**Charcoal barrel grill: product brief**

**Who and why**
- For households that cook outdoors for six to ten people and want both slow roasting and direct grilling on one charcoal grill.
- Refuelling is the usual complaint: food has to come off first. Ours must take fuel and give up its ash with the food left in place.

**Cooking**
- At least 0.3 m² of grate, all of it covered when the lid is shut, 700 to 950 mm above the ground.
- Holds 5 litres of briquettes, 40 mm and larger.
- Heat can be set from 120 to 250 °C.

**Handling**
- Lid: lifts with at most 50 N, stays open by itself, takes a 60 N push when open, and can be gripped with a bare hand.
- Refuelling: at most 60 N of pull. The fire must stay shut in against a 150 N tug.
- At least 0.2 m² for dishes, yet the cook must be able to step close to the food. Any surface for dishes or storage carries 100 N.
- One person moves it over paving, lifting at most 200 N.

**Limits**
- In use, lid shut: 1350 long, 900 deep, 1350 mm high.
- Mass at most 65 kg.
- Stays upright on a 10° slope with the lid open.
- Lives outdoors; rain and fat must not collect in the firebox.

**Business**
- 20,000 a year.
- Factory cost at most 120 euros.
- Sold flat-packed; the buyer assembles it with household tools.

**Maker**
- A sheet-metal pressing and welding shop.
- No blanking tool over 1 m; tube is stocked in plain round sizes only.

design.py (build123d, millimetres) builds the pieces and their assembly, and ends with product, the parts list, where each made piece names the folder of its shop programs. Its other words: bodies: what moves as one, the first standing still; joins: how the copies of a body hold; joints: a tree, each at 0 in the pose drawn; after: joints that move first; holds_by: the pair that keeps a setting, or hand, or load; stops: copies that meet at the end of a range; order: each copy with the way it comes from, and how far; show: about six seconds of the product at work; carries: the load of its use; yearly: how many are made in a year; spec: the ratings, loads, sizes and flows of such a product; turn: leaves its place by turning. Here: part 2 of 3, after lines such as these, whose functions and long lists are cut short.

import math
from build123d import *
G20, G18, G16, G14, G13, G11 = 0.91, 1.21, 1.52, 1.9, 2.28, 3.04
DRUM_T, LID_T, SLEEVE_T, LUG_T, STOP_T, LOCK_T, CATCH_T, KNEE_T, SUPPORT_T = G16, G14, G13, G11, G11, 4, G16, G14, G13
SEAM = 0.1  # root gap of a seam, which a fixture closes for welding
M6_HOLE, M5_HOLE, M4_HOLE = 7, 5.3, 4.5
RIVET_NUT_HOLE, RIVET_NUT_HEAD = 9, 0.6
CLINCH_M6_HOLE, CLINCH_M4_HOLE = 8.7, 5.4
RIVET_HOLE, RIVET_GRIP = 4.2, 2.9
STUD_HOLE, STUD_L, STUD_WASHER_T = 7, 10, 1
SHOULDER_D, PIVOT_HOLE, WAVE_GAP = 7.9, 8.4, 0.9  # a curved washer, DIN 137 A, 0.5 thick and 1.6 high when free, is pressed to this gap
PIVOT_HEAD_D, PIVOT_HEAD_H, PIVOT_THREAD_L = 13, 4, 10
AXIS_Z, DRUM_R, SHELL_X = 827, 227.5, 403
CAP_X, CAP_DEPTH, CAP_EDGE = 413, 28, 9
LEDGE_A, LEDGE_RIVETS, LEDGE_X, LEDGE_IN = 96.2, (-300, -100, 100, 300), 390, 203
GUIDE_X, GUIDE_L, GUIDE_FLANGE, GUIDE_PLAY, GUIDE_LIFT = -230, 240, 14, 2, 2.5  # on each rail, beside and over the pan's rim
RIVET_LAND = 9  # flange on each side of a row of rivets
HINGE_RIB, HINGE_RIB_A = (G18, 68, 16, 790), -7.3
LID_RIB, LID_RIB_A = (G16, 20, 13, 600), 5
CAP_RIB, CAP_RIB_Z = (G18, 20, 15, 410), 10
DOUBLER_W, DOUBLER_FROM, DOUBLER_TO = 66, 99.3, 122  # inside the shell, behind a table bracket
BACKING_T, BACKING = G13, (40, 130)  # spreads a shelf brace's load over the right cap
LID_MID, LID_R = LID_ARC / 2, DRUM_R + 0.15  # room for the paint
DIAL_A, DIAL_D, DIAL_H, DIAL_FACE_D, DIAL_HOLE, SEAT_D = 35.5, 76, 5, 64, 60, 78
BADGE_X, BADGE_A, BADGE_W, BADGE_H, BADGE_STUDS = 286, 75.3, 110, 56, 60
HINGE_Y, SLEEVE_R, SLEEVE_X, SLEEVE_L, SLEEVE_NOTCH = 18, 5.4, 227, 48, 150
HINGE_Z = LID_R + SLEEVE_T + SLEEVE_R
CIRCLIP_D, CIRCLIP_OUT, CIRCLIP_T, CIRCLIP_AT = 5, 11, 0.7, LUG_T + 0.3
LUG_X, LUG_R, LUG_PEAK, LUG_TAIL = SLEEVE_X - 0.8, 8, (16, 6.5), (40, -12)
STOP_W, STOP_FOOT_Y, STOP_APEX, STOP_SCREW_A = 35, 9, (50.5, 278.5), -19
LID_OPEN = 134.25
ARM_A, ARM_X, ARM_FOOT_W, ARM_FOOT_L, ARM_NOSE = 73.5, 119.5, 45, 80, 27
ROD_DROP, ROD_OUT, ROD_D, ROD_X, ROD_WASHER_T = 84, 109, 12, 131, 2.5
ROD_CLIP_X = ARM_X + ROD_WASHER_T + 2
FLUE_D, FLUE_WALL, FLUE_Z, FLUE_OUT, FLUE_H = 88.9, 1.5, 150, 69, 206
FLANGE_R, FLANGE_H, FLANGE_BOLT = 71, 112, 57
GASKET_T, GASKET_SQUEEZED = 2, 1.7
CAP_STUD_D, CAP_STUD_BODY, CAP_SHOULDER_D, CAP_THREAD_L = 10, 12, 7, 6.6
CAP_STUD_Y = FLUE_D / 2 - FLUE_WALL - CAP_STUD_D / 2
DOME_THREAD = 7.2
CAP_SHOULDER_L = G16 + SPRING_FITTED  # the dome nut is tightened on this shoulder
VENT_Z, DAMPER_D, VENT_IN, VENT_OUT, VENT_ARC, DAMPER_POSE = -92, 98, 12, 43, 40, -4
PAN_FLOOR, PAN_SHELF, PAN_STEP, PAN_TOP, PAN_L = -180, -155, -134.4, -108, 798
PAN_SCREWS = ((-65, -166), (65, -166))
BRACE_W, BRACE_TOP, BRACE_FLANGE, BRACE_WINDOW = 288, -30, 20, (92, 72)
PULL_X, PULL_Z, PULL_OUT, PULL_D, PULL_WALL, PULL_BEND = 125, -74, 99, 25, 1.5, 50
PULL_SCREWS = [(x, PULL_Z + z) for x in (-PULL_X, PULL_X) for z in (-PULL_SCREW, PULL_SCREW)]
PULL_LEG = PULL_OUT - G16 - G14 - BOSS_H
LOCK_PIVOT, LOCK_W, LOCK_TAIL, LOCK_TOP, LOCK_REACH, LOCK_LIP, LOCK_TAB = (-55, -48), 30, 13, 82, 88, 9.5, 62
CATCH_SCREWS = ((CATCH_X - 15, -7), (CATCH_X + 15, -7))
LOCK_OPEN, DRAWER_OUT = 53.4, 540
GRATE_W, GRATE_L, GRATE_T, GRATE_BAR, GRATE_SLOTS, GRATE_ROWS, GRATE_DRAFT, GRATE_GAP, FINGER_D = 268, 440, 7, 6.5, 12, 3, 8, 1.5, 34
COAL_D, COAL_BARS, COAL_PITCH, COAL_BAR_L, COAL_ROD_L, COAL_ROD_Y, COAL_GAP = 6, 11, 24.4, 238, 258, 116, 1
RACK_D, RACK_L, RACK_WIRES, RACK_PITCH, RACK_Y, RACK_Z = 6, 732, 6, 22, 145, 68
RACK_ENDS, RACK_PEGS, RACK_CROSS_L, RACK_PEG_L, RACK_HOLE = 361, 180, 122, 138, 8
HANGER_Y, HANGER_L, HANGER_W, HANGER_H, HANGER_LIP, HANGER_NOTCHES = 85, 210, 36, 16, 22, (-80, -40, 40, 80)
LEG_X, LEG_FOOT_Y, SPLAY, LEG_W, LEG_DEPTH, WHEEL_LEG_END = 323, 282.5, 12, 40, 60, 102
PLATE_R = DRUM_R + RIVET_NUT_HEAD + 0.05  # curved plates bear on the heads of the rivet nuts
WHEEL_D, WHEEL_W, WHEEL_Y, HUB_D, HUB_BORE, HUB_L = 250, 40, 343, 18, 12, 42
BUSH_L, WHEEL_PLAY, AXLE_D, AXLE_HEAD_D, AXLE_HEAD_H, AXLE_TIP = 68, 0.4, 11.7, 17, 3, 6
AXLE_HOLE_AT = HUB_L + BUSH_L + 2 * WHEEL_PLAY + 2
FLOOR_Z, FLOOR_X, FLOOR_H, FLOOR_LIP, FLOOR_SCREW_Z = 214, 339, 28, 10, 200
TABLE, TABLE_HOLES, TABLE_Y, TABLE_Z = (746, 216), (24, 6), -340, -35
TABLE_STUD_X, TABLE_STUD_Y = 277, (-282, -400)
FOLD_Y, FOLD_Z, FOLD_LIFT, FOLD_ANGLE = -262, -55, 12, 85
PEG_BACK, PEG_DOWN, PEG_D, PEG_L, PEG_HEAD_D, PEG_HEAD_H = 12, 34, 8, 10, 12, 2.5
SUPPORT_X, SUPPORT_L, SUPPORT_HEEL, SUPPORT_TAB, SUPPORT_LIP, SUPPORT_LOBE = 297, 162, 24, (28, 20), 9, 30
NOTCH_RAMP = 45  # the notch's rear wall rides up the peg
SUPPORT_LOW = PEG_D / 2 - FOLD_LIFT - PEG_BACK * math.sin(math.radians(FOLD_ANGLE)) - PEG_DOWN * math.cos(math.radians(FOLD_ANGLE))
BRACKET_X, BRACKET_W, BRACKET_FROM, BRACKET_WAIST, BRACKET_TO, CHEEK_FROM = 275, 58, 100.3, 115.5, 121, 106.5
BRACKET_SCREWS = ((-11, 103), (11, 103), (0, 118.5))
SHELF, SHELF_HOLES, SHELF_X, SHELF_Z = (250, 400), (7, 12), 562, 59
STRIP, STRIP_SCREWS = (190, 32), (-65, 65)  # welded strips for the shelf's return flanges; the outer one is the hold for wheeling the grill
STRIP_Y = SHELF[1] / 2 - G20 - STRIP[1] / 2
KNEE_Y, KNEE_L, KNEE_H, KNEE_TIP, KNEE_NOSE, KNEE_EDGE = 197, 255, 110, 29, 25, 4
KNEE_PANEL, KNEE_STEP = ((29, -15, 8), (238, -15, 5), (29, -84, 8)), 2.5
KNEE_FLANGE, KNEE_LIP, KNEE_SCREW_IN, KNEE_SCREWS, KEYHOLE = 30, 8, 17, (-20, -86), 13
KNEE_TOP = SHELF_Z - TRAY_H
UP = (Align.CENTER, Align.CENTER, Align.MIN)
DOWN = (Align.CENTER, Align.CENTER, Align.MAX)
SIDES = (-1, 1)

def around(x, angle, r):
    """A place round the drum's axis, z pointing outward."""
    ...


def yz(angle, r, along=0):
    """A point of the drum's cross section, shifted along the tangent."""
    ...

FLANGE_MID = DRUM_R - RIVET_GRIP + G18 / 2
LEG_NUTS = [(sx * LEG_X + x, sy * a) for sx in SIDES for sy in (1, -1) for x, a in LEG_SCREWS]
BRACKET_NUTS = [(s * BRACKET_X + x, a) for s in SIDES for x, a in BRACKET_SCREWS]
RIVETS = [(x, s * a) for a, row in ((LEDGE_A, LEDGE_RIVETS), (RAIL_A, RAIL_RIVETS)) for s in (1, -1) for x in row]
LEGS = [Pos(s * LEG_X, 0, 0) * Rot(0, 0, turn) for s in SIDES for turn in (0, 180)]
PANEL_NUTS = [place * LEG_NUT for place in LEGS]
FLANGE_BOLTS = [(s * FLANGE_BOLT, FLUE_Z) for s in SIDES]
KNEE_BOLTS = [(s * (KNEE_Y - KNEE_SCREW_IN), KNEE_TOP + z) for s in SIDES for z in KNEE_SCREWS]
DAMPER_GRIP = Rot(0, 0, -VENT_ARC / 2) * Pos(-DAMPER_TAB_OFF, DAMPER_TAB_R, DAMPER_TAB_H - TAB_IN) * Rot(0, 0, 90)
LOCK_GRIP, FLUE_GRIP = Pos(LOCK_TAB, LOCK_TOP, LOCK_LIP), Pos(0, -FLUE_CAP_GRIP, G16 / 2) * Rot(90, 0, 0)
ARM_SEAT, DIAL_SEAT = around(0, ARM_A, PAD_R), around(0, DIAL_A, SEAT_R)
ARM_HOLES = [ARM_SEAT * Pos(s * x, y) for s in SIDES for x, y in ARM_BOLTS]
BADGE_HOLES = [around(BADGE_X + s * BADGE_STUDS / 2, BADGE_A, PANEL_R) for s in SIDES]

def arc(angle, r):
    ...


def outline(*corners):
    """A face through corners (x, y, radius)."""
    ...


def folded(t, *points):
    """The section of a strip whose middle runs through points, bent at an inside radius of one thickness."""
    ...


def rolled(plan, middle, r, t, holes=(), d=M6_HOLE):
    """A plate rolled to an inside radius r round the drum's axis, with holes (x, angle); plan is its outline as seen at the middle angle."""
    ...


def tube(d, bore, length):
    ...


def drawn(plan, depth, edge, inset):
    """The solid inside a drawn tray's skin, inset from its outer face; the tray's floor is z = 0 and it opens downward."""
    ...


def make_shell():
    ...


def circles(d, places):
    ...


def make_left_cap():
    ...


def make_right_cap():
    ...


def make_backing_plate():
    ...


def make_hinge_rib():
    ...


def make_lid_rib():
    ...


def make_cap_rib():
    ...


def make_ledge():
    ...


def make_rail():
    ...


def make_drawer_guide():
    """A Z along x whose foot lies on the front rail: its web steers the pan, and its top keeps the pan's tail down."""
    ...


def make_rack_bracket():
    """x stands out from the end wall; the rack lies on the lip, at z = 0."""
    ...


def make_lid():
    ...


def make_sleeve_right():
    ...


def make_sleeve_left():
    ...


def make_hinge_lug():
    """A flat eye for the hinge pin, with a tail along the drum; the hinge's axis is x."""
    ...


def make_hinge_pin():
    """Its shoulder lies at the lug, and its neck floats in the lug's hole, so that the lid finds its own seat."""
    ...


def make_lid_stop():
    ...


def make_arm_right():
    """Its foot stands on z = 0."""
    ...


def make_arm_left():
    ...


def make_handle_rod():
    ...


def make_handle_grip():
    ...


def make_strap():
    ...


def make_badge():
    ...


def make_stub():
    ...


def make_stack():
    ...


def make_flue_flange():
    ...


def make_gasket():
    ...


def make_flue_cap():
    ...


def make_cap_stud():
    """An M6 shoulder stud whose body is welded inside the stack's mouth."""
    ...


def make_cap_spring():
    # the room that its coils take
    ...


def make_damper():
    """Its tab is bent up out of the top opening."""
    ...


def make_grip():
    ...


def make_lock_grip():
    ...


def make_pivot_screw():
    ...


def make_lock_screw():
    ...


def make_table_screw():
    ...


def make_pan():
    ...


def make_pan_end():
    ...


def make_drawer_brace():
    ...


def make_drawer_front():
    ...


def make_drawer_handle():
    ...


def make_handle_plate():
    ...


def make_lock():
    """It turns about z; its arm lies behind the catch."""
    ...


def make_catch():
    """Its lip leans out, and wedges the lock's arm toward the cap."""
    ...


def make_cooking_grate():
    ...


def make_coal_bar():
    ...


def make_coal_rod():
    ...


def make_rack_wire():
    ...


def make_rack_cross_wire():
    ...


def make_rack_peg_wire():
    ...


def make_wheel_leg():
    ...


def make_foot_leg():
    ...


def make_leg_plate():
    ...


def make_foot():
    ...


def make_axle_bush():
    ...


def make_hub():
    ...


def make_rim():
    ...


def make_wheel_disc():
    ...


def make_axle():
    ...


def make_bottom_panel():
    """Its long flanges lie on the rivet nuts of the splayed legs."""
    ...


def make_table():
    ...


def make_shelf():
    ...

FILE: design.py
def make_support_right():
    """The pivot screw lies on the x axis, at the top of the slot; the notch sits on the bracket's peg."""
    web, top, lip = SUPPORT_X - SUPPORT_T / 2, TABLE_Z - G20 - FOLD_Z - SUPPORT_T / 2, SUPPORT_LOW - 2 * SUPPORT_T
    notch, lobe, seat = PEG_BACK - PEG_D / 2, -FOLD_LIFT - SUPPORT_LOBE, PEG_D / 2 + 0.2
    with BuildPart() as support:
        with BuildSketch(Plane.YZ.offset(web)):
            add(outline((-SUPPORT_L, top - 2 * SUPPORT_T, 2), (-SUPPORT_L, SUPPORT_LOW, 0), (8 - SUPPORT_LOBE, SUPPORT_LOW, 2), (-12, lobe + 2, 14), (notch, lobe + 2, 1), (notch, -PEG_DOWN, 0),
                        (SUPPORT_HEEL, -PEG_DOWN, 2), (SUPPORT_HEEL, top - 2 * SUPPORT_T, 2)))
            with Locations((PEG_BACK + 0.2, -PEG_DOWN)):
                Circle(seat, mode=Mode.SUBTRACT)
                Rectangle(2 * seat, seat, -NOTCH_RAMP, align=(Align.MIN, Align.MIN), mode=Mode.SUBTRACT)
            with Locations((0, -FOLD_LIFT / 2)):
                SlotCenterToCenter(FOLD_LIFT, PIVOT_HOLE, rotation=90, mode=Mode.SUBTRACT)
        extrude(amount=SUPPORT_T / 2, both=True)
        for y in TABLE_STUD_Y:
            with BuildSketch(Plane.XZ.offset(FOLD_Y - y)):
                add(folded(SUPPORT_T, (web, 0.6 * top), (web, top), (SUPPORT_X - SUPPORT_TAB[0], top)))
            extrude(amount=SUPPORT_TAB[1] / 2, both=True)
            with Locations((TABLE_STUD_X, y - FOLD_Y, top)):
                Hole(STUD_HOLE / 2, SUPPORT_T)
        with BuildSketch(Plane.XZ.offset(SUPPORT_L)):
            add(folded(SUPPORT_T, (web, SUPPORT_LOW), (web, lip), (SUPPORT_X - SUPPORT_LIP, lip)))
        extrude(amount=1.6 * SUPPORT_LOBE - SUPPORT_L)
    return support.part


def make_support_left():
    return mirror(make_support_right(), Plane.YZ)


def make_bracket_plate():
    half, middle = BRACKET_W / 2, (BRACKET_FROM + BRACKET_TO) / 2
    top, waist, low = (PLATE_R * math.sin(math.radians(middle - a)) for a in (BRACKET_FROM, BRACKET_WAIST, BRACKET_TO))
    plan = outline((-10, low, 8), (10, low, 8), (half, waist, 4), (half, top, 4), (-half, top, 4), (-half, waist, 4))
    return rolled(plan, middle, PLATE_R, G11, BRACKET_SCREWS)


def make_doubler():
    r = DRUM_R - DRUM_T - G18 - SEAM / 2
    with BuildSketch() as plan:
        RectangleRounded(DOUBLER_W, arc(DOUBLER_TO - DOUBLER_FROM, r), 8)
    return rolled(plan.sketch, (DOUBLER_FROM + DOUBLER_TO) / 2, r, G18, BRACKET_SCREWS, RIVET_NUT_HOLE + 0.4)


def make_bracket_cheek():
    """It stands on its plate and reaches under the table's skirt, up to the pivot."""
    peg, root = (FOLD_Y + PEG_BACK, FOLD_Z - PEG_DOWN), PLATE_R + G11
    high, low = yz(CHEEK_FROM, root)[1], yz(BRACKET_WAIST - 0.5, root)[1] - 2
    with BuildPart() as cheek:
        with BuildSketch():
            add(outline((FOLD_Y - 12, low, 8), (-root + 30, low, 0), (-root + 30, high, 0), (FOLD_Y + 12, high, 4), (FOLD_Y + 12, FOLD_Z + 11, 6), (FOLD_Y - 12, FOLD_Z + 11, 6)))
            Circle(root, mode=Mode.SUBTRACT)
            add(circles(M5_HOLE, [(FOLD_Y, FOLD_Z)]), mode=Mode.SUBTRACT)
            add(circles(PEG_D + 0.2, [peg]), mode=Mode.SUBTRACT)
        extrude(amount=G11 / 2, both=True)
    return cheek.part


def make_table_peg():
    with BuildPart() as peg:
        Cylinder(PEG_HEAD_D / 2, PEG_HEAD_H, align=UP)
        Cylinder(PEG_D / 2, PEG_L, align=DOWN)
        chamfer(peg.edges().group_by(Axis.Z)[0] + peg.edges().group_by(Axis.Z)[-1], 0.5)
    return peg.part


def make_shelf_strip():
    with BuildPart() as strip:
        with BuildSketch():
            RectangleRounded(*STRIP, 3)
            add(circles(CLINCH_M4_HOLE, [(x, 0) for x in STRIP_SCREWS]), mode=Mode.SUBTRACT)
        extrude(amount=G14)
    return strip.part


def knee_plan():
    return outline((0, 0, 8), (0, -KNEE_H, 8), (KNEE_L, -KNEE_TIP, KNEE_NOSE), (KNEE_L, 0, 8))


def knee_form(inset):
    """The front shelf brace as a solid: x runs out from the cap, y = 0 is its top, its sunk panel looks up z."""
    with BuildPart() as form:
        add(drawn(knee_plan(), KNEE_FLANGE, KNEE_EDGE, inset))
        with BuildSketch(Plane.XY.offset(-inset)):
            add(outline(*KNEE_PANEL))
            if inset:
                offset(amount=inset * math.tan(math.radians(22.5)))
        extrude(amount=-KNEE_STEP, taper=45, mode=Mode.SUBTRACT)
    return form.part


def knee_reliefs():
    """Where the wall is only a lip: at the corners and along the slant, between the two bolting flanges."""
    return outline((-5, 5, 0), (-5, -10, 0), (12, -10, 0), (12, 5, 0)), outline((-5, 12 - KNEE_H, 0), (-5, -5 - KNEE_H, 0), (KNEE_L + 5, -5 - KNEE_H, 0), (KNEE_L + 5, 5, 0), (KNEE_L - 12, 5, 0), (KNEE_L - 12, -10, 0), (20, -50, 0), (20, 12 - KNEE_H, 0))


def flanged_knee():
    with BuildPart() as knee:
        add(knee_form(0))
        add(knee_form(KNEE_T), mode=Mode.SUBTRACT)
        with BuildSketch(Plane.XY.offset(-KNEE_LIP)):
            add(knee_reliefs())
        extrude(amount=-KNEE_FLANGE, mode=Mode.SUBTRACT)
    return knee.part


def make_knee_front():
    with BuildPart() as knee:
        add(flanged_knee())
        with BuildSketch(Plane.YZ):
            add(circles(M6_HOLE, [(y, -KNEE_SCREW_IN) for y in KNEE_SCREWS]))
            with Locations((KNEE_SCREWS[0] - KEYHOLE, -KNEE_SCREW_IN)):
                Circle(KEYHOLE / 2)
                Rectangle(KEYHOLE, M6_HOLE, align=(Align.MIN, Align.CENTER))
        extrude(amount=KNEE_T, mode=Mode.SUBTRACT)
        with Locations(*[Pos(SHELF_X - CAP_X + x, 0, STRIP_Y - KNEE_Y) * Rot(90, 0, 0) for x in STRIP_SCREWS]):
            Hole(M4_HOLE / 2, 2 * KNEE_T)
    return knee.part


def make_knee_rear():
    return mirror(make_knee_front(), Plane.XY)


# Bought parts

def pan_head(d, h):
    with BuildPart() as head:
        with BuildSketch(Plane.XZ):
            add(outline((0, 0, 0), (d / 2, 0, 0), (d / 2, h, 0.6 * h), (0, h, 0)))
        revolve(axis=Axis.Z)
        with BuildSketch(Plane.XY.offset(h)):
            add(cross(d))
        extrude(amount=-0.6 * h, mode=Mode.SUBTRACT)
    return head.part

def cross(d):
    """The driver's recess in a head of that diameter."""
    with BuildSketch() as recess:
        Rectangle(0.5 * d, 0.12 * d)
        Rectangle(0.12 * d, 0.5 * d)
    return recess.sketch


def hexagon(flats, h, bore=0, flange_d=0):
    with BuildPart() as nut:
        with BuildSketch():
            RegularPolygon(flats / 2, 6, major_radius=False)
        extrude(amount=h)
        Cone(0.475 * flats + 1.732 * h, 0.475 * flats, h, align=UP, mode=Mode.INTERSECT)
        if flange_d:
            Cylinder(flange_d / 2, 1, align=UP)
            with Locations((0, 0, 1)):
                Cone(flange_d / 2, flats / 2 - 0.1, 1, align=UP)
        if bore:
            Hole(bore / 2)
    return nut.part


def screw(head, d, length):
    with BuildPart() as bolt:
        add(head)
        Cylinder(d / 2, length, align=DOWN)
        chamfer(bolt.edges().group_by(Axis.Z)[0], 0.1 * d)
    return bolt.part


def turned(*profile):
    with BuildPart() as part:
        with BuildSketch(Plane.XZ):
            add(outline(*[(*p, 0)[:3] for p in profile]))
        revolve(axis=Axis.Z)
    return part.part


def make_rivet_nut():
    # drawn as sold; once set, its neck is folded behind the sheet and an M6 x 16 screw takes all 6.5 of its thread
    return turned((3.6, RIVET_NUT_HEAD), (4.95, RIVET_NUT_HEAD), (4.95, 0), (4.45, 0), (4.45, -13.9), (3, -13.9), (3, -7.4), (3.6, -7.4))


def clinch_nut(d, shank, body, h):
    return turned((d / 2, -0.9), (shank / 2, -0.9), (shank / 2, 0), (body / 2, 0), (body / 2, h), (d / 2, h))


def make_rivet():
    return turned((0, 2.4), (3.5, 2.4, 2.3), (3.5, 0), (2, 0), (2, -RIVET_GRIP), (3.5, -RIVET_GRIP), (3.5, -RIVET_GRIP - 2.4, 2.3), (0, -RIVET_GRIP - 2.4))

def make_e_clip():
    with BuildPart() as clip:
        with BuildSketch():
            Circle(CIRCLIP_OUT / 2)
            Circle(CIRCLIP_D / 2, mode=Mode.SUBTRACT)
            Rectangle(CIRCLIP_OUT, 0.82 * CIRCLIP_D, align=(Align.MIN, Align.CENTER), mode=Mode.SUBTRACT)
        extrude(amount=CIRCLIP_T)
    return clip.part


def make_weld_stud():
    return turned((0, 0), (3.25, 0), (3.25, 1), (2.25, 1), (2.25, 2), (2.5, 2), (2.5, STUD_L), (0, STUD_L))


def make_dome_nut():
    with BuildPart() as nut:
        add(hexagon(10, 4.8))
        add(turned((0, 0), (4.75, 0), (4.75, 12, 4.7), (0, 12)))
        Cylinder(3, DOME_THREAD, align=UP, mode=Mode.SUBTRACT)
    return nut.part


def make_hitch_pin():
    """R-clip 2.5 on a 12 mm pin; its straight leg lies on x."""
    d, length = 2.5, 45
    grip, loop, bend, y = (ROD_D + d) / 2 + 0.05, 2.4 * d, 2 * d, 3.2 * d
    x = math.sqrt((grip + bend) ** 2 - y ** 2)
    back = -x - math.sqrt((bend + loop) ** 2 - (y - loop) ** 2)
    f, g, tip = loop / (loop + bend), grip / (grip + bend), length + back - loop - d / 2
    with BuildPart() as clip:
        with BuildLine() as path:
            Line((tip, 0), (back, 0))
            a = TangentArc((back, 0), (back + f * (-x - back), loop + f * (y - loop)), tangent=(-1, 0))
            b = TangentArc(a @ 1, (-g * x, g * y), tangent=a % 1)
            c = TangentArc(b @ 1, (g * x, g * y), tangent=b % 1)
            TangentArc(c @ 1, (x + 0.77 * bend, y - 0.64 * bend), tangent=c % 1)
        with BuildSketch(Plane((tip, 0, 0), z_dir=(-1, 0, 0))):
            Circle(d / 2)
        sweep(path=path.line)
    return clip.part


def make_thermometer():
    """Bezel, case, M6 boss and stem; the bezel seats on z = 0. Glass and bimetal coil are left out"""
    rim, face, case = DIAL_D / 2, DIAL_FACE_D / 2, DIAL_HOLE / 2 - 0.5
    with BuildPart() as gauge:
        add(turned((0, -55), (2, -55), (2, -14), (3, -14), (3, 0.2 - LID_T), (case, 0.2 - LID_T), (case, 0), (rim, 0), (rim, DIAL_H, 2), (face, DIAL_H), (face, 1.5), (0, 1.5)))
        Cylinder(1, 3.2, align=UP)
        with BuildSketch(Plane.XY.offset(1.5)):
            with PolarLocations(face - 4, 11, 270, -270, endpoint=True):  # a tick every 30 C
                Rectangle(4, 0.6)
        extrude(amount=-0.2, mode=Mode.SUBTRACT)
    return gauge.part


def make_pointer():
    with BuildPart() as pointer:
        with BuildSketch(Plane.XY.offset(2.2)):
            Polygon((-2, 14), (-0.4, -30), (0.4, -30), (2, 14), align=None)
            Circle(2.8)
            Circle(1.05, mode=Mode.SUBTRACT)
        extrude(amount=0.6)
    return pointer.part


# Where the copies lie
FLIP, ALONG_X, ALONG_Y = Rot(180, 0, 0), Rot(0, 90, 0), Rot(90, 0, 0)
DRUM = Pos(0, 0, AXIS_Z)
LEFT = Plane((-CAP_X, 0, AXIS_Z), x_dir=(0, -1, 0), z_dir=(-1, 0, 0)).location
RIGHT = Plane((CAP_X, 0, AXIS_Z), x_dir=(0, 1, 0), z_dir=(1, 0, 0)).location
HINGE = DRUM * Pos(0, HINGE_Y, HINGE_Z)
HINGE_PINS = [HINGE * Pos(s * LUG_X, 0) * Rot(0, 90 * s, 0) * Rot(0, 0, 90 - 90 * s) for s in SIDES]
ROD = DRUM * ARM_SEAT * Pos(0, -ROD_DROP, ROD_OUT)
DIAL = DRUM * DIAL_SEAT
FLUE = LEFT * Pos(0, FLUE_Z, GASKET_SQUEEZED)
FLUE_TOP = DRUM * Pos(-CAP_X - FLUE_OUT, 0, FLUE_Z + FLUE_H)
CAP_PIVOT = FLUE_TOP * Pos(0, CAP_STUD_Y)
LOCK = LEFT * Pos(*LOCK_PIVOT, G16)
DAMPERS = [end * Pos(0, VENT_Z, wall) * Rot(0, 0, DAMPER_POSE) for end, wall in ((LEFT, G16), (RIGHT, 0))]
FOLD = DRUM * Pos(0, FOLD_Y, FOLD_Z)
CHEEK_X = SUPPORT_X + WAVE_GAP / 2
WHEELS = [place * Pos(0, -WHEEL_Y, WHEEL_D / 2) * ALONG_Y for place in LEGS[:2]]
AXLES = [place * Pos(0, 0, HUB_L / 2 + WHEEL_PLAY) for place in WHEELS]
GRATE_Z = yz(LEDGE_A, FLANGE_MID, RIVET_LAND)[1] + G18 / 2
COAL_GRATES = [DRUM * Pos((PAN_L + BRACE_FLANGE) / 2 - CAP_X + k * (COAL_ROD_L + COAL_GAP), 0, PAN_SHELF + (G18 + COAL_D) / 2) for k in (-1, 0, 1)]
RACK = DRUM * Pos(0, RACK_Y, RACK_Z + RACK_D / 2)
GRIPS = [*[place * DAMPER_GRIP for place in DAMPERS], FLUE_TOP * FLUE_GRIP]
PIVOTS = [*DAMPERS, *[FOLD * Pos(s * CHEEK_X, 0) * Rot(0, -90 * s, 0) for s in SIDES]]
BACKINGS = [RIGHT * Pos(s * (KNEE_Y - KNEE_SCREW_IN), KNEE_TOP + sum(KNEE_SCREWS) / 2, -DRUM_T - BACKING_T) for s in SIDES]
STRIPS = [*[Pos(0, s * STRIP_Y) for s in SIDES], Pos(SHELF[0] / 2 - G20 - STRIP[1] / 2, 0) * Rot(0, 0, 90)]
STUDS = [*[DRUM * Pos(s * TABLE_STUD_X, y, TABLE_Z - G20) * FLIP for s in SIDES for y in TABLE_STUD_Y], *[DRUM * place * FLIP for place in BADGE_HOLES]]
WASHERS = [place * Pos(0, 0, wall) for place, wall in zip(STUDS, 4 * [SUPPORT_T] + 2 * [LID_T])]
STRIP_NUTS = [DRUM * Pos(SHELF_X + x, s * STRIP_Y, KNEE_TOP + G14) for s in SIDES for x in STRIP_SCREWS]
RIVET_NUTS = [*[DRUM * around(x, a, DRUM_R) for x, a in LEG_NUTS + BRACKET_NUTS + [(0, STOP_SCREW_A)]], *PANEL_NUTS]
CLINCH_M6 = [*[LEFT * Pos(x, y, -DRUM_T) * FLIP for x, y in FLANGE_BOLTS], *[RIGHT * Pos(x, y, -DRUM_T - BACKING_T) * FLIP for x, y in KNEE_BOLTS],
             *[LEFT * Pos(x, y, -G18) * FLIP for x, y in [*PULL_SCREWS, *PAN_SCREWS]]]
CLINCH_M4 = [*[LEFT * Pos(x, y, -DRUM_T) * FLIP for x, y in CATCH_SCREWS], *STRIP_NUTS]
SCREWS = [*[DRUM * around(x, a, PLATE_R + G11) for x, a in LEG_NUTS + BRACKET_NUTS], DRUM * around(0, STOP_SCREW_A, DRUM_R + RIVET_NUT_HEAD + STOP_T),
          *[place * Pos(0, 0, RIVET_NUT_HEAD + G20) for place in PANEL_NUTS]]
BRACE_SCREWS = [RIGHT * Pos(x, y, KNEE_T) for x, y in KNEE_BOLTS]
DRAWER_SCREWS = [*[LEFT * Pos(x, y, G16 + G14) for x, y in PULL_SCREWS], *[LEFT * Pos(x, y, G16) for x, y in PAN_SCREWS]]
SMALL_SCREWS = [*[LEFT * Pos(x, y, CATCH_T) for x, y in CATCH_SCREWS], *[place * FLIP * Pos(0, 0, G14 + KNEE_T) for place in STRIP_NUTS]]
BOLTS = [*[DRUM * place * Pos(0, 0, G11) for place in ARM_HOLES], *[FLUE * Pos(s * FLANGE_BOLT, 0, G14) for s in SIDES]]
NUTS_M6 = [*[DRUM * place * FLIP * Pos(0, 0, LID_T) for place in ARM_HOLES], DIAL * FLIP * Pos(0, 0, LID_T + G18)]
NUTS_M5 = [*[place * FLIP * Pos(0, 0, wall) for place, wall in zip([*DAMPERS, LOCK, *PIVOTS[2:]], (G16, DRUM_T, G16 + G18, G11, G11))], *[place * Pos(0, 0, STUD_WASHER_T) for place in WASHERS]]
ROD_WASHERS = [ROD * Pos(s * ARM_X, 0) * Rot(0, 90 * s, 0) for s in SIDES]
CLIPS = [*[Pos(s * ROD_CLIP_X, 0, 0) * Pos(ROD.position) * ALONG_X for s in SIDES], *[place * Pos(0, 0, -AXLE_HOLE_AT) * FLIP for place in AXLES]]


def inside(angle, r, rib):
    """Where a stiffener's legs meet a round wall from within."""
    return DRUM * around(0, angle, math.sqrt(r ** 2 - (rib[1] / 2) ** 2))


def at(places, piece):
    return [place * piece for place in places]


if __name__ == "__main__":
    assembly = Compound(children=[
        DRUM * make_shell(),  # Shell-1
        LEFT * make_left_cap(),  # Left cap-1
        RIGHT * make_right_cap(),  # Right cap-1
        inside(HINGE_RIB_A, DRUM_R - DRUM_T, HINGE_RIB) * make_hinge_rib(),  # Hinge stiffener-1
        inside(LID_RIB_A, LID_R, LID_RIB) * make_lid_rib(),  # Lid stiffener-1
        LEFT * Pos(0, CAP_RIB_Z, -DRUM_T) * make_cap_rib(),  # Cap stiffener-1
        *at(BACKINGS, make_backing_plate()),  # Backing plate
        *at([DRUM * Pos(s * BRACKET_X, 0) for s in SIDES], make_doubler()),  # Doubler
        *at([DRUM, DRUM * Rot(0, 0, 180)], make_ledge()),  # Ledge
        *at([DRUM, DRUM * Rot(0, 0, 180)], make_rail()),  # Rail
        *at([DRUM * Pos(GUIDE_X, 0) * Rot(0, 0, turn) for turn in (0, 180)], make_drawer_guide()),  # Drawer guide
        *at([DRUM * Pos(s * (CAP_X - DRUM_T), HANGER_Y, RACK_Z) * Rot(0, 0, 90 + 90 * s) for s in SIDES], make_rack_bracket()),  # Rack bracket
        *at([HINGE * Pos(x, 0) for x in (LUG_T - LUG_X, LUG_X)], make_hinge_lug()),  # Hinge lug
        *at(HINGE_PINS, make_hinge_pin()),  # Hinge pin
        *at([place * Pos(0, 0, -CIRCLIP_AT - CIRCLIP_T) for place in HINGE_PINS], make_e_clip()),  # Hinge clip
        DRUM * make_lid_stop(),  # Lid stop-1
        DRUM * Rot(LID_MID, 0, 0) * make_lid(),  # Lid-1
        HINGE * Pos(-SLEEVE_X, 0) * make_sleeve_left(),  # Left sleeve-1
        HINGE * Pos(SLEEVE_X, 0) * make_sleeve_right(),  # Right sleeve-1
        DRUM * ARM_SEAT * make_arm_left(),  # Left arm-1
        DRUM * ARM_SEAT * make_arm_right(),  # Right arm-1
        Pos(ROD.position) * ALONG_X * make_handle_rod(),  # Handle rod-1
        Pos(ROD.position) * ALONG_X * make_handle_grip(),  # Handle grip-1
        DIAL * make_thermometer(),  # Thermometer-1
        DIAL * make_pointer(),  # Pointer-1
        DIAL * FLIP * Pos(0, 0, LID_T) * make_strap(),  # Strap-1
        DRUM * Pos(BADGE_X, 0) * make_badge(),  # Badge-1
        LEFT * Pos(0, FLUE_Z) * make_gasket(),  # Gasket-1
        FLUE * make_flue_flange(),  # Chimney flange-1
        FLUE * Pos(0, 0, G14) * Rot(0, 0, 180) * make_stub(),  # Chimney stub-1
        FLUE_TOP * Rot(0, 0, -90) * FLIP * make_stack(),  # Chimney stack-1
        CAP_PIVOT * make_cap_stud(),  # Cap stud-1
        FLUE_TOP * make_flue_cap(),  # Chimney cap-1
        CAP_PIVOT * Pos(0, 0, G16) * make_cap_spring(),  # Cap spring-1
        CAP_PIVOT * Pos(0, 0, CAP_SHOULDER_L) * make_dome_nut(),  # Dome nut-1
        *at(DAMPERS, make_damper()),  # Damper
        *at(GRIPS, make_grip()),  # Grip
        *at(PIVOTS[:2], make_pivot_screw()),  # Pivot screw
        *at(PIVOTS[2:], make_table_screw()),  # Table screw
        LEFT * make_pan(),  # Pan-1
        LEFT * Pos(0, 0, -PAN_L) * make_pan_end(),  # Pan end-1
        LEFT * make_drawer_brace(),  # Drawer brace-1
        LEFT * make_drawer_front(),  # Drawer front-1
        *at([LEFT * Pos(s * PULL_X, PULL_Z, G16) for s in SIDES], make_handle_plate()),  # Handle plate
        LEFT * Pos(0, PULL_Z, PULL_OUT - PULL_LEG) * make_drawer_handle(),  # Drawer handle-1
        LOCK * make_lock(),  # Lock-1
        LOCK * LOCK_GRIP * make_lock_grip(),  # Lock grip-1
        LOCK * make_lock_screw(),  # Lock screw-1
        LEFT * make_catch(),  # Catch-1
        *at([place * Pos(0, k * COAL_ROD_Y) * ALONG_X for place in COAL_GRATES for k in (-1, 0, 1)], make_coal_rod()),  # Charcoal grate rod
        *at([place * Pos((k - (COAL_BARS - 1) / 2) * COAL_PITCH, 0, COAL_D) * ALONG_Y for place in COAL_GRATES for k in range(COAL_BARS)], make_coal_bar()),  # Charcoal grate bar
        *at([DRUM * Pos(k * (GRATE_W + GRATE_GAP), 0, GRATE_Z) for k in (-1, 0, 1)], make_cooking_grate()),  # Cooking grate
        *at([RACK * Pos(0, (k - (RACK_WIRES - 1) / 2) * RACK_PITCH, RACK_D) * ALONG_X for k in range(RACK_WIRES)], make_rack_wire()),  # Rack wire
        *at([RACK * Pos(k * RACK_ENDS, 0) * ALONG_Y for k in (-1, 0, 1)], make_rack_cross_wire()),  # Rack cross wire
        *at([RACK * Pos(s * RACK_PEGS, (RACK_PEG_L - RACK_CROSS_L) / 2) * ALONG_Y for s in SIDES], make_rack_peg_wire()),  # Rack peg wire
        *at(LEGS[:2], make_wheel_leg()),  # Wheel leg
        *at(LEGS[2:], make_foot_leg()),  # Foot leg
        *at([place * DRUM for place in LEGS], make_leg_plate()),  # Leg plate
        *at([place * Pos(0, -LEG_FOOT_Y) for place in LEGS[2:]], make_foot()),  # Foot
        *at([place * Pos(0, 0, -HUB_L / 2 - WHEEL_PLAY - BUSH_L) for place in WHEELS], make_axle_bush()),  # Axle bush
        *at(WHEELS, make_rim()),  # Rim
        *at(WHEELS, make_wheel_disc()),  # Wheel disc
        *at([place * Pos(0, 0, -HUB_L / 2) for place in WHEELS], make_hub()),  # Hub
        *at(AXLES, make_axle()),  # Axle
        make_bottom_panel(),  # Bottom panel-1
        DRUM * Pos(0, TABLE_Y, TABLE_Z) * make_table(),  # Table-1
        FOLD * make_support_left(),  # Left support-1
        FOLD * make_support_right(),  # Right support-1
        *at([DRUM * Pos(s * BRACKET_X, 0) for s in SIDES], make_bracket_plate()),  # Bracket plate

        *at([DRUM * Plane.YZ.offset(s * (CHEEK_X + G11 / 2)).location for s in SIDES], make_bracket_cheek()),  # Bracket cheek
        *at([FOLD * Pos(s * (CHEEK_X + G11), PEG_BACK, -PEG_DOWN) * Rot(0, 90 * s, 0) for s in SIDES], make_table_peg()),  # Table peg
        DRUM * Pos(SHELF_X, 0, SHELF_Z) * make_shelf(),  # Shelf-1
        *at([DRUM * Pos(SHELF_X, 0, KNEE_TOP) * place for place in STRIPS], make_shelf_strip()),  # Shelf strip
        DRUM * Pos(CAP_X, -KNEE_Y, KNEE_TOP) * ALONG_Y * make_knee_front(),  # Front shelf brace-1
        DRUM * Pos(CAP_X, KNEE_Y, KNEE_TOP) * ALONG_Y * make_knee_rear(),  # Rear shelf brace-1
        *at([DRUM * around(x, a, DRUM_R) for x, a in RIVETS], make_rivet()),  # Rivet
        *at(RIVET_NUTS, make_rivet_nut()),  # Rivet nut
        *at(CLINCH_M6, clinch_nut(6, CLINCH_M6_HOLE, 11, 4)),  # Clinch nut M6
        *at(CLINCH_M4, clinch_nut(4, CLINCH_M4_HOLE, 7.9, 2)),  # Clinch nut M4
        *at(SCREWS, screw(pan_head(12, 4.6), 6, 16)),  # Screw

        *at(BRACE_SCREWS, screw(pan_head(12, 4.6), 6, 12)),  # Brace screw
        *at(DRAWER_SCREWS, screw(pan_head(12, 4.6), 6, 10)),  # Drawer screw
        *at(SMALL_SCREWS, screw(pan_head(8, 3.1), 4, 8)),  # Small screw
        *at(BOLTS, screw(hexagon(10, 6.6, 0, 14.2), 6, 12)),  # Flange bolt
        *at(NUTS_M6, hexagon(10, 6, 6, 14.2)),  # Nut M6
        *at(NUTS_M5, hexagon(8, 5, 5, 11.8)),  # Nut M5
        *at(STUDS[:4], make_weld_stud()),  # Table stud
        *at(STUDS[4:], make_weld_stud()),  # Badge stud
        *at(WASHERS, tube(10, 5.3, STUD_WASHER_T)),  # Washer
        *at([place * Pos(0, 0, t) for place, t in zip([*DAMPERS, LOCK], (G16, G16, LOCK_T))], tube(16, 8.4, 0.5)),  # Wave washer
        *at(ROD_WASHERS, tube(28, 13, ROD_WASHER_T)),  # Rod washer
        *at(CLIPS, make_hitch_pin()),  # Hitch pin
    ])


def some(name, first, last=None):
    return [f"{name}-{k}" for k in range(first, (last or first) + 1)]


def put(copies, way=None, travel=40):
    step = {"put": copies if isinstance(copies, list) else [copies]}
    return {**step, "from": list(way), "travel": travel} if way else step


def fit(name, places, first, last=None, travel=25, way=(0, 0, 1)):
    """A step for each fastener, which comes in along its own axis."""
    return [put(copy, (places[k] * Pos(way)).position - places[k].position, travel) for k, copy in enumerate(some(name, first, last), first - 1)]


def group(name, *steps):
    return {"group": name, "steps": list(steps)}


def made(folder, finish="black paint", material="steel DC01", **more):
    return {"folder": folder, "material": material, "finish": finish, **more}


def thread(male, d, pitch, start, end):
    return [{"male": male, "d": d, "pitch": pitch, "from": [0, 0, start], "to": [0, 0, end]}]


def bought(name, material, finish, grams, **more):
    return {"bought": name, "material": material, "finish": finish, "grams": grams, **more}


def joined(how, firsts, seconds):
    """Each of the first copies to the second, or to its own of the seconds."""
    return [[a, b, how] for a, b in zip(firsts, seconds if isinstance(seconds, list) else [seconds] * len(firsts))]


X, Y, Z, BACK_X, BACK_Y, BACK_Z = (1, 0, 0), (0, 1, 0), (0, 0, 1), (-1, 0, 0), (0, -1, 0), (0, 0, -1)
S235, C10C, STAINLESS = "mild steel S235", "cold-heading steel C10C", "stainless steel 304"
GAUGE = "bimetal grill thermometer 76 mm, 50 to 350 C, M6 boss"
POSTS = [*some("Wheel leg", 1, 2), *some("Foot leg", 1, 2)]
COAL = [(some("Charcoal grate rod", 3 * k + 1, 3 * k + 3), some("Charcoal grate bar", COAL_BARS * k + 1, COAL_BARS * (k + 1))) for k in range(3)]
RACK_CROSS = [*some("Rack cross wire", 1, 3), *some("Rack peg wire", 1, 2)]
LID_UP = (0, *yz(LID_MID, 1))

product = {
    "name": "Charcoal barrel grill",
    "yearly": 20000,
    "pieces": {
        "Shell": made("shell"), "Left cap": made("left_cap"), "Right cap": made("right_cap"),
        "Hinge stiffener": made("hinge_rib"), "Lid stiffener": made("lid_rib"), "Cap stiffener": made("cap_rib"), "Backing plate": made("backing_plate"), "Doubler": made("doubler"),
        "Ledge": made("ledge"), "Rail": made("rail"), "Drawer guide": made("drawer_guide"), "Rack bracket": made("rack_bracket"),
        "Hinge lug": made("hinge_lug"), "Hinge pin": made("hinge_pin", "zinc steel", C10C), "Lid stop": made("lid_stop", material=S235),
        "Lid": made("lid"), "Left sleeve": made("sleeve_left"), "Right sleeve": made("sleeve_right"),
        "Left arm": made("arm_left"), "Right arm": made("arm_right"),
        "Handle rod": made("handle_rod", "stainless steel", STAINLESS), "Handle grip": made("handle_grip", "oiled wood", "beech wood"),
        "Strap": made("strap"), "Badge": made("badge", "aluminium", "aluminium 5052-H32"),
        "Gasket": made("gasket", "grey felt", "felt"),  # it is needled E-glass felt, good for 550 C
        "Chimney flange": made("flue_flange"), "Chimney stub": made("stub", material=S235), "Chimney stack": made("stack", material=S235),
        "Cap stud": made("cap_stud", material=C10C, threads=thread(True, 6, 1, CAP_SHOULDER_L + 1, CAP_SHOULDER_L + CAP_THREAD_L)), "Chimney cap": made("flue_cap"),
        "Cap spring": made("cap_spring", "stainless steel", STAINLESS),  # it is of spring-hard wire
        "Damper": made("damper"), "Grip": made("grip", "black rubber", "silicone"), "Lock grip": made("lock_grip", "black rubber", "silicone"),
        "Pivot screw": made("pivot_screw", "zinc steel", C10C, threads=thread(True, 5, 0.8, -1, -PIVOT_THREAD_L)),
        "Lock screw": made("lock_screw", "zinc steel", C10C, threads=thread(True, 5, 0.8, -1, -PIVOT_THREAD_L)),
        "Table screw": made("table_screw", "zinc steel", C10C, threads=thread(True, 5, 0.8, -1, -PIVOT_THREAD_L)),
        "Pan": made("pan"), "Pan end": made("pan_end"), "Drawer brace": made("drawer_brace"), "Drawer front": made("drawer_front"),
        "Handle plate": made("handle_plate"), "Drawer handle": made("drawer_handle", material=S235), "Lock": made("lock", material=S235), "Catch": made("catch"),
        "Charcoal grate rod": made("coal_rod", material=S235), "Charcoal grate bar": made("coal_bar", material=S235),
        "Cooking grate": made("cooking_grate", "black enamel", "cast iron"),
        "Rack wire": made("rack_wire", "chrome", S235), "Rack cross wire": made("rack_cross_wire", "chrome", S235), "Rack peg wire": made("rack_peg_wire", "chrome", S235),
        "Wheel leg": made("wheel_leg"), "Foot leg": made("foot_leg"), "Leg plate": made("leg_plate"), "Foot": made("foot"), "Axle bush": made("axle_bush", material=S235),
        "Rim": made("rim", material=S235), "Wheel disc": made("wheel_disc"), "Hub": made("hub", material=S235), "Axle": made("axle", "zinc steel", C10C),
        "Bottom panel": made("bottom_panel"), "Table": made("table"), "Left support": made("support_left"), "Right support": made("support_right"),
        "Bracket plate": made("bracket_plate"), "Bracket cheek": made("bracket_cheek"), "Table peg": made("table_peg", material=C10C),
        "Shelf": made("shelf"), "Shelf strip": made("shelf_strip"), "Front shelf brace": made("knee_front"), "Rear shelf brace": made("knee_rear"),
        "Thermometer": bought(GAUGE, STAINLESS, "stainless steel", 60, threads=thread(True, 6, 1, -2, -14)),
        "Pointer": bought(GAUGE, "aluminium", "red paint", 0.2),
        "Rivet": {"bought": f"RIVET 4x{RIVET_GRIP}"},
        "Rivet nut": bought("blind rivet nut M6, reduced head, sheet 0.5-3, steel", "zinc steel", "zinc steel", 3.36, threads=thread(False, 6, 1, -7.4, -13.9)),
        "Clinch nut M6": {"bought": "CLINCH M6"}, "Clinch nut M4": {"bought": "CLINCH M4"},
        "Screw": {"bought": "ISO7045 M6x16"}, "Brace screw": {"bought": "ISO7045 M6x12"}, "Drawer screw": {"bought": "ISO7045 M6x10"},
        "Small screw": {"bought": "ISO7045 M4x8"}, "Dome nut": {"bought": "DIN1587 M6"},
        "Flange bolt": bought("hex flange bolt M6 x 12, class 8.8, zinc plated, DIN 6921", "steel, class 8.8", "zinc steel", 7.5, threads=thread(True, 6, 1, -2, -12)),
        "Nut M6": bought("serrated flange nut M6, class 8, zinc plated, DIN 6923", "steel, class 8", "zinc steel", 3.8, threads=thread(False, 6, 1, 0, 6)),
        "Nut M5": bought("serrated flange nut M5, class 8, zinc plated, DIN 6923", "steel, class 8", "zinc steel", 2.1, threads=thread(False, 5, 0.8, 0, 5)),
        "Table stud": bought("weld stud M5 x 10, ISO 13918 PT, steel 4.8, copper plated", S235, "copper plated steel", 1.37, threads=thread(True, 5, 0.8, 2, STUD_L)),
        "Badge stud": bought("weld stud M5 x 10, ISO 13918 PT, aluminium", "aluminium 5052-H32", "aluminium", 0.5, threads=thread(True, 5, 0.8, 2, STUD_L)),
        "Washer": {"bought": "ISO7089 M5"}, "Wave washer": {"bought": "DIN137 M8"}, "Hinge clip": {"bought": f"DIN6799 {CIRCLIP_D}"},
        "Rod washer": bought("washer M12, BS 4320 form C, 13 x 28 x 2.5, stainless A2", STAINLESS, "stainless steel", 9.5),
        "Hitch pin": bought("R-clip 2.5 mm, for 9 to 13 mm pin, DIN11024, zinc-plated", "spring steel", "zinc steel", 4.1, flexible=True),
    },
    "bodies": {  # the axles, the handle rod and its grip can also spin where they lie
        "frame": ["Shell-1"],
        "lid": ["Lid-1", "Lid stiffener-1", "Left sleeve-1", "Right sleeve-1", "Left arm-1", "Right arm-1", "Handle rod-1", "Handle grip-1", "Thermometer-1", "Strap-1", "Badge-1",
                *some("Flange bolt", 1, 6), *some("Nut M6", 1, 7), *some("Badge stud", 1, 2), *some("Washer", 5, 6), *some("Nut M5", 10, 11), *some("Rod washer", 1, 2), *some("Hitch pin", 1, 2)],
        "pointer": ["Pointer-1"],
        "drawer": ["Pan-1", "Pan end-1", "Drawer brace-1", "Drawer front-1", "Drawer handle-1", *some("Handle plate", 1, 2), *some("Clinch nut M6", 7, 12), *some("Drawer screw", 1, 6),
                   "Pivot screw-1", "Lock screw-1", "Wave washer-1", "Wave washer-3", "Nut M5-1", "Nut M5-3", *[copy for rods, bars in COAL for copy in rods + bars]],
        "lock": ["Lock-1", "Lock grip-1"],
        "left damper": ["Damper-1", "Grip-1"],
        "right damper": ["Damper-2", "Grip-2"],
        "chimney cap": ["Chimney cap-1", "Grip-3"],
        "table": ["Table-1", "Left support-1", "Right support-1", *some("Table stud", 1, 4), *some("Washer", 1, 4), *some("Nut M5", 6, 9)],
        "front wheel": ["Rim-1", "Wheel disc-1", "Hub-1"],
        "rear wheel": ["Rim-2", "Wheel disc-2", "Hub-2"],
    },
    "joins": [
        # MIG and TIG seams, stitched along the stiffeners
        *joined("weld", ["Left cap-1", "Right cap-1", "Hinge stiffener-1", *some("Hinge lug", 1, 2)], "Shell-1"), ["Cap stiffener-1", "Left cap-1", "weld"],
        *joined("weld", ["Left sleeve-1", "Right sleeve-1", "Lid stiffener-1"], "Lid-1"),  # the sleeves are butt welded and dressed flush underneath
        *joined("weld", ["Chimney flange-1", "Chimney stack-1"], "Chimney stub-1"), ["Cap stud-1", "Chimney stack-1", "weld"],
        ["Pan end-1", "Pan-1", "weld"], *joined("weld", some("Handle plate", 1, 2), "Drawer handle-1"),
        *joined("weld", some("Leg plate", 1, 4), POSTS), *joined("weld", [*some("Axle bush", 1, 2), *some("Foot", 1, 2)], POSTS),
        *joined("weld", some("Rim", 1, 2), some("Wheel disc", 1, 2)), *joined("weld", some("Hub", 1, 2), some("Wheel disc", 1, 2)),
        *joined("weld", some("Bracket plate", 1, 2), some("Bracket cheek", 1, 2)), *joined("weld", some("Shelf strip", 1, 3), "Shelf-1"),
        # spot, projection, stud and cross-wire welds
        *joined("weld", some("Rack bracket", 1, 2), ["Left cap-1", "Right cap-1"]), *joined("weld", some("Backing plate", 1, 2), "Right cap-1"), ["Drawer brace-1", "Pan-1", "weld"],
        *joined("weld", some("Doubler", 1, 2), "Shell-1"), *joined("weld", some("Drawer guide", 1, 2), some("Rail", 1, 2)),
        *joined("weld", some("Table peg", 1, 2), some("Bracket cheek", 1, 2)),
        *joined("weld", 4 * ["Table-1"], some("Table stud", 1, 4)), *joined("weld", some("Badge stud", 1, 2), "Badge-1"),
        *[[bar, rod, "weld"] for rods, bars in COAL for rod in rods for bar in bars],
        *[[long, cross_wire, "weld"] for long in some("Rack wire", 1, RACK_WIRES) for cross_wire in RACK_CROSS],
        *joined("crimp", some("Rivet nut", 1, 19), "Shell-1"), *joined("crimp", some("Rivet nut", 20, 23), POSTS),  # six of them also grip a doubler
        *joined("press", some("Clinch nut M6", 1, 12), 2 * ["Left cap-1"] + 2 * ["Backing plate-1"] + 2 * ["Backing plate-2"] + 4 * ["Drawer brace-1"] + 2 * ["Pan-1"]),
        *joined("press", some("Clinch nut M4", 1, 6), 2 * ["Left cap-1"] + 2 * ["Shelf strip-1"] + 2 * ["Shelf strip-2"]),
        *joined("press", [*some("Grip", 1, 3), "Lock grip-1"], ["Damper-1", "Damper-2", "Chimney cap-1", "Lock-1"]),  # a tight fit that also snaps over the barbs
        *joined("snap", some("Hitch pin", 1, 4), 2 * ["Handle rod-1"] + some("Axle", 1, 2)), *joined("snap", some("Hinge clip", 1, 2), some("Hinge pin", 1, 2)),
        *[[grate, ledge, "rests"] for grate in some("Cooking grate", 1, 3) for ledge in some("Ledge", 1, 2)],
        *[[rod, "Pan-1", "rests"] for rods, bars in COAL for rod in rods[::2]],
        *joined("rests", ["Rack cross wire-1", "Rack cross wire-3"], some("Rack bracket", 1, 2)),
    ],
    "joints": [
        {"name": "lid", "type": "hinge", "on": "frame", "moves": "lid", "at": HINGE.position, "axis": BACK_X, "range": [0, LID_OPEN]},
        {"name": "pointer", "type": "hinge", "on": "lid", "moves": "pointer", "at": DIAL.position, "axis": (0, *yz(DIAL_A, -1)), "range": [0, 270], "holds_by": "load"},
        {"name": "drawer", "type": "slide", "on": "frame", "moves": "drawer", "at": (LEFT * Pos(0, PAN_STEP)).position, "axis": BACK_X, "range": [0, DRAWER_OUT], "after": {"lock": LOCK_OPEN}},  # lifted at its stop, it comes right out
        {"name": "lock", "type": "hinge", "on": "drawer", "moves": "lock", "at": LOCK.position, "axis": BACK_X, "range": [0, LOCK_OPEN], "holds_by": ["Wave washer-3", "Lock-1"]},
        {"name": "left damper", "type": "hinge", "on": "drawer", "moves": "left damper", "at": DAMPERS[0].position, "axis": X, "holds_by": ["Wave washer-1", "Damper-1"]},
        {"name": "right damper", "type": "hinge", "on": "frame", "moves": "right damper", "at": DAMPERS[1].position, "axis": X, "holds_by": ["Wave washer-2", "Damper-2"]},
        {"name": "chimney cap", "type": "hinge", "on": "frame", "moves": "chimney cap", "at": CAP_PIVOT.position, "axis": BACK_Z, "holds_by": ["Cap spring-1", "Chimney cap-1"]},
        {"name": "table", "type": "turn-slide", "on": "frame", "moves": "table", "at": (FOLD * Pos(0, 0, -FOLD_LIFT)).position, "axis": Z, "about": X,
         "range": {"slide": [0, FOLD_LIFT], "turn": [0, FOLD_ANGLE]}, "after": {"table.slide": FOLD_LIFT}, "holds_by": ["Table peg-2", "Right support-1"]},
        *[{"name": name, "type": "hinge", "on": "frame", "moves": name, "at": place.position, "axis": Y} for name, place in zip(("front wheel", "rear wheel"), WHEELS)],
    ],
    "stops": [
        {"joint": "lid", "at": 0, "between": ["Lid-1", "Shell-1"]},
        {"joint": "lid", "at": LID_OPEN, "between": ["Lid-1", "Lid stop-1"]},
        {"joint": "drawer", "at": 0, "between": ["Drawer front-1", "Left cap-1"]},
        {"joint": "drawer", "at": DRAWER_OUT, "between": ["Pan-1", "Left cap-1"]},
        {"joint": "lock", "at": 0, "between": ["Lock-1", "Catch-1"]},
        {"joint": "lock", "at": LOCK_OPEN, "between": ["Lock-1", "Handle plate-1"]},
        {"joint": "table.slide", "at": 0, "between": ["Right support-1", "Table screw-2"]},
        {"joint": "table.slide", "at": FOLD_LIFT, "between": ["Right support-1", "Table screw-2"]},
        {"joint": "table.turn", "at": FOLD_ANGLE, "between": ["Right support-1", "Table peg-2"]},
    ],
    "order": [  # each weldment is coated after its last weld, before rivet nuts, pins, springs and grips go on
        put("Shell-1"), put(["Hinge stiffener-1", *some("Doubler", 1, 2)], X, 2 * CAP_X),
        put(some("Ledge", 1, 2), X, 2 * CAP_X),
        *[step for k in (1, 2) for step in (group(f"rail {k}", put(f"Rail-{k}"), put(f"Drawer guide-{k}", Z)), put(f"@rail {k}", X, 2 * CAP_X))],
        *fit("Rivet", [around(x, a, DRUM_R) for x, a in RIVETS], 1, len(RIVETS)),
        group("left end", put("Left cap-1"), put("Rack bracket-1", X), put(some("Clinch nut M6", 1, 2) + some("Clinch nut M4", 1, 2), X), put("Cap stiffener-1", X)), put("@left end", BACK_X, 80),
        group("right end", put("Right cap-1"), put("Rack bracket-2", BACK_X),
              *[step for k in (1, 2) for step in (group(f"backing {k}", put(f"Backing plate-{k}"), put(some("Clinch nut M6", 2 * k + 1, 2 * k + 2), BACK_X)), put(f"@backing {k}", BACK_X))]),
        put("@right end", X, 80),
        put(some("Hinge lug", 1, 2), Z),
        *fit("Rivet nut", RIVET_NUTS, 1, 19),
        *[step for k, post in enumerate(POSTS, 1) for step in (
            group(f"leg {k}", put(post), put(f"Leg plate-{k}", Z), put(f"Axle bush-{k}", Y, 80) if k < 3 else put(f"Foot-{k - 2}", BACK_Z), *fit("Rivet nut", RIVET_NUTS, 19 + k)),
            put(f"@leg {k}", BACK_Z))],
        *fit("Screw", SCREWS, 1, 12),
        put("Bottom panel-1", BACK_Z, FLOOR_Z + 10), *fit("Screw", SCREWS, 20, 23),
        *[step for k, out in ((1, BACK_Y), (2, Y)) for step in (
            group(f"wheel {k}", put(f"Wheel disc-{k}"), put(f"Hub-{k}", out), put(f"Rim-{k}", out)), put(f"@wheel {k}", out))],
        *fit("Axle", AXLES, 1, 2, 130), *fit("Hitch pin", CLIPS, 3, 4, 45, BACK_X),
        *[step for k, out in ((1, BACK_X), (2, X)) for step in (
            group(f"bracket {k}", put(f"Bracket plate-{k}"), put(f"Bracket cheek-{k}", BACK_Y), put(f"Table peg-{k}", out)), put(f"@bracket {k}", BACK_Y))],
        *fit("Screw", SCREWS, 13, 18),
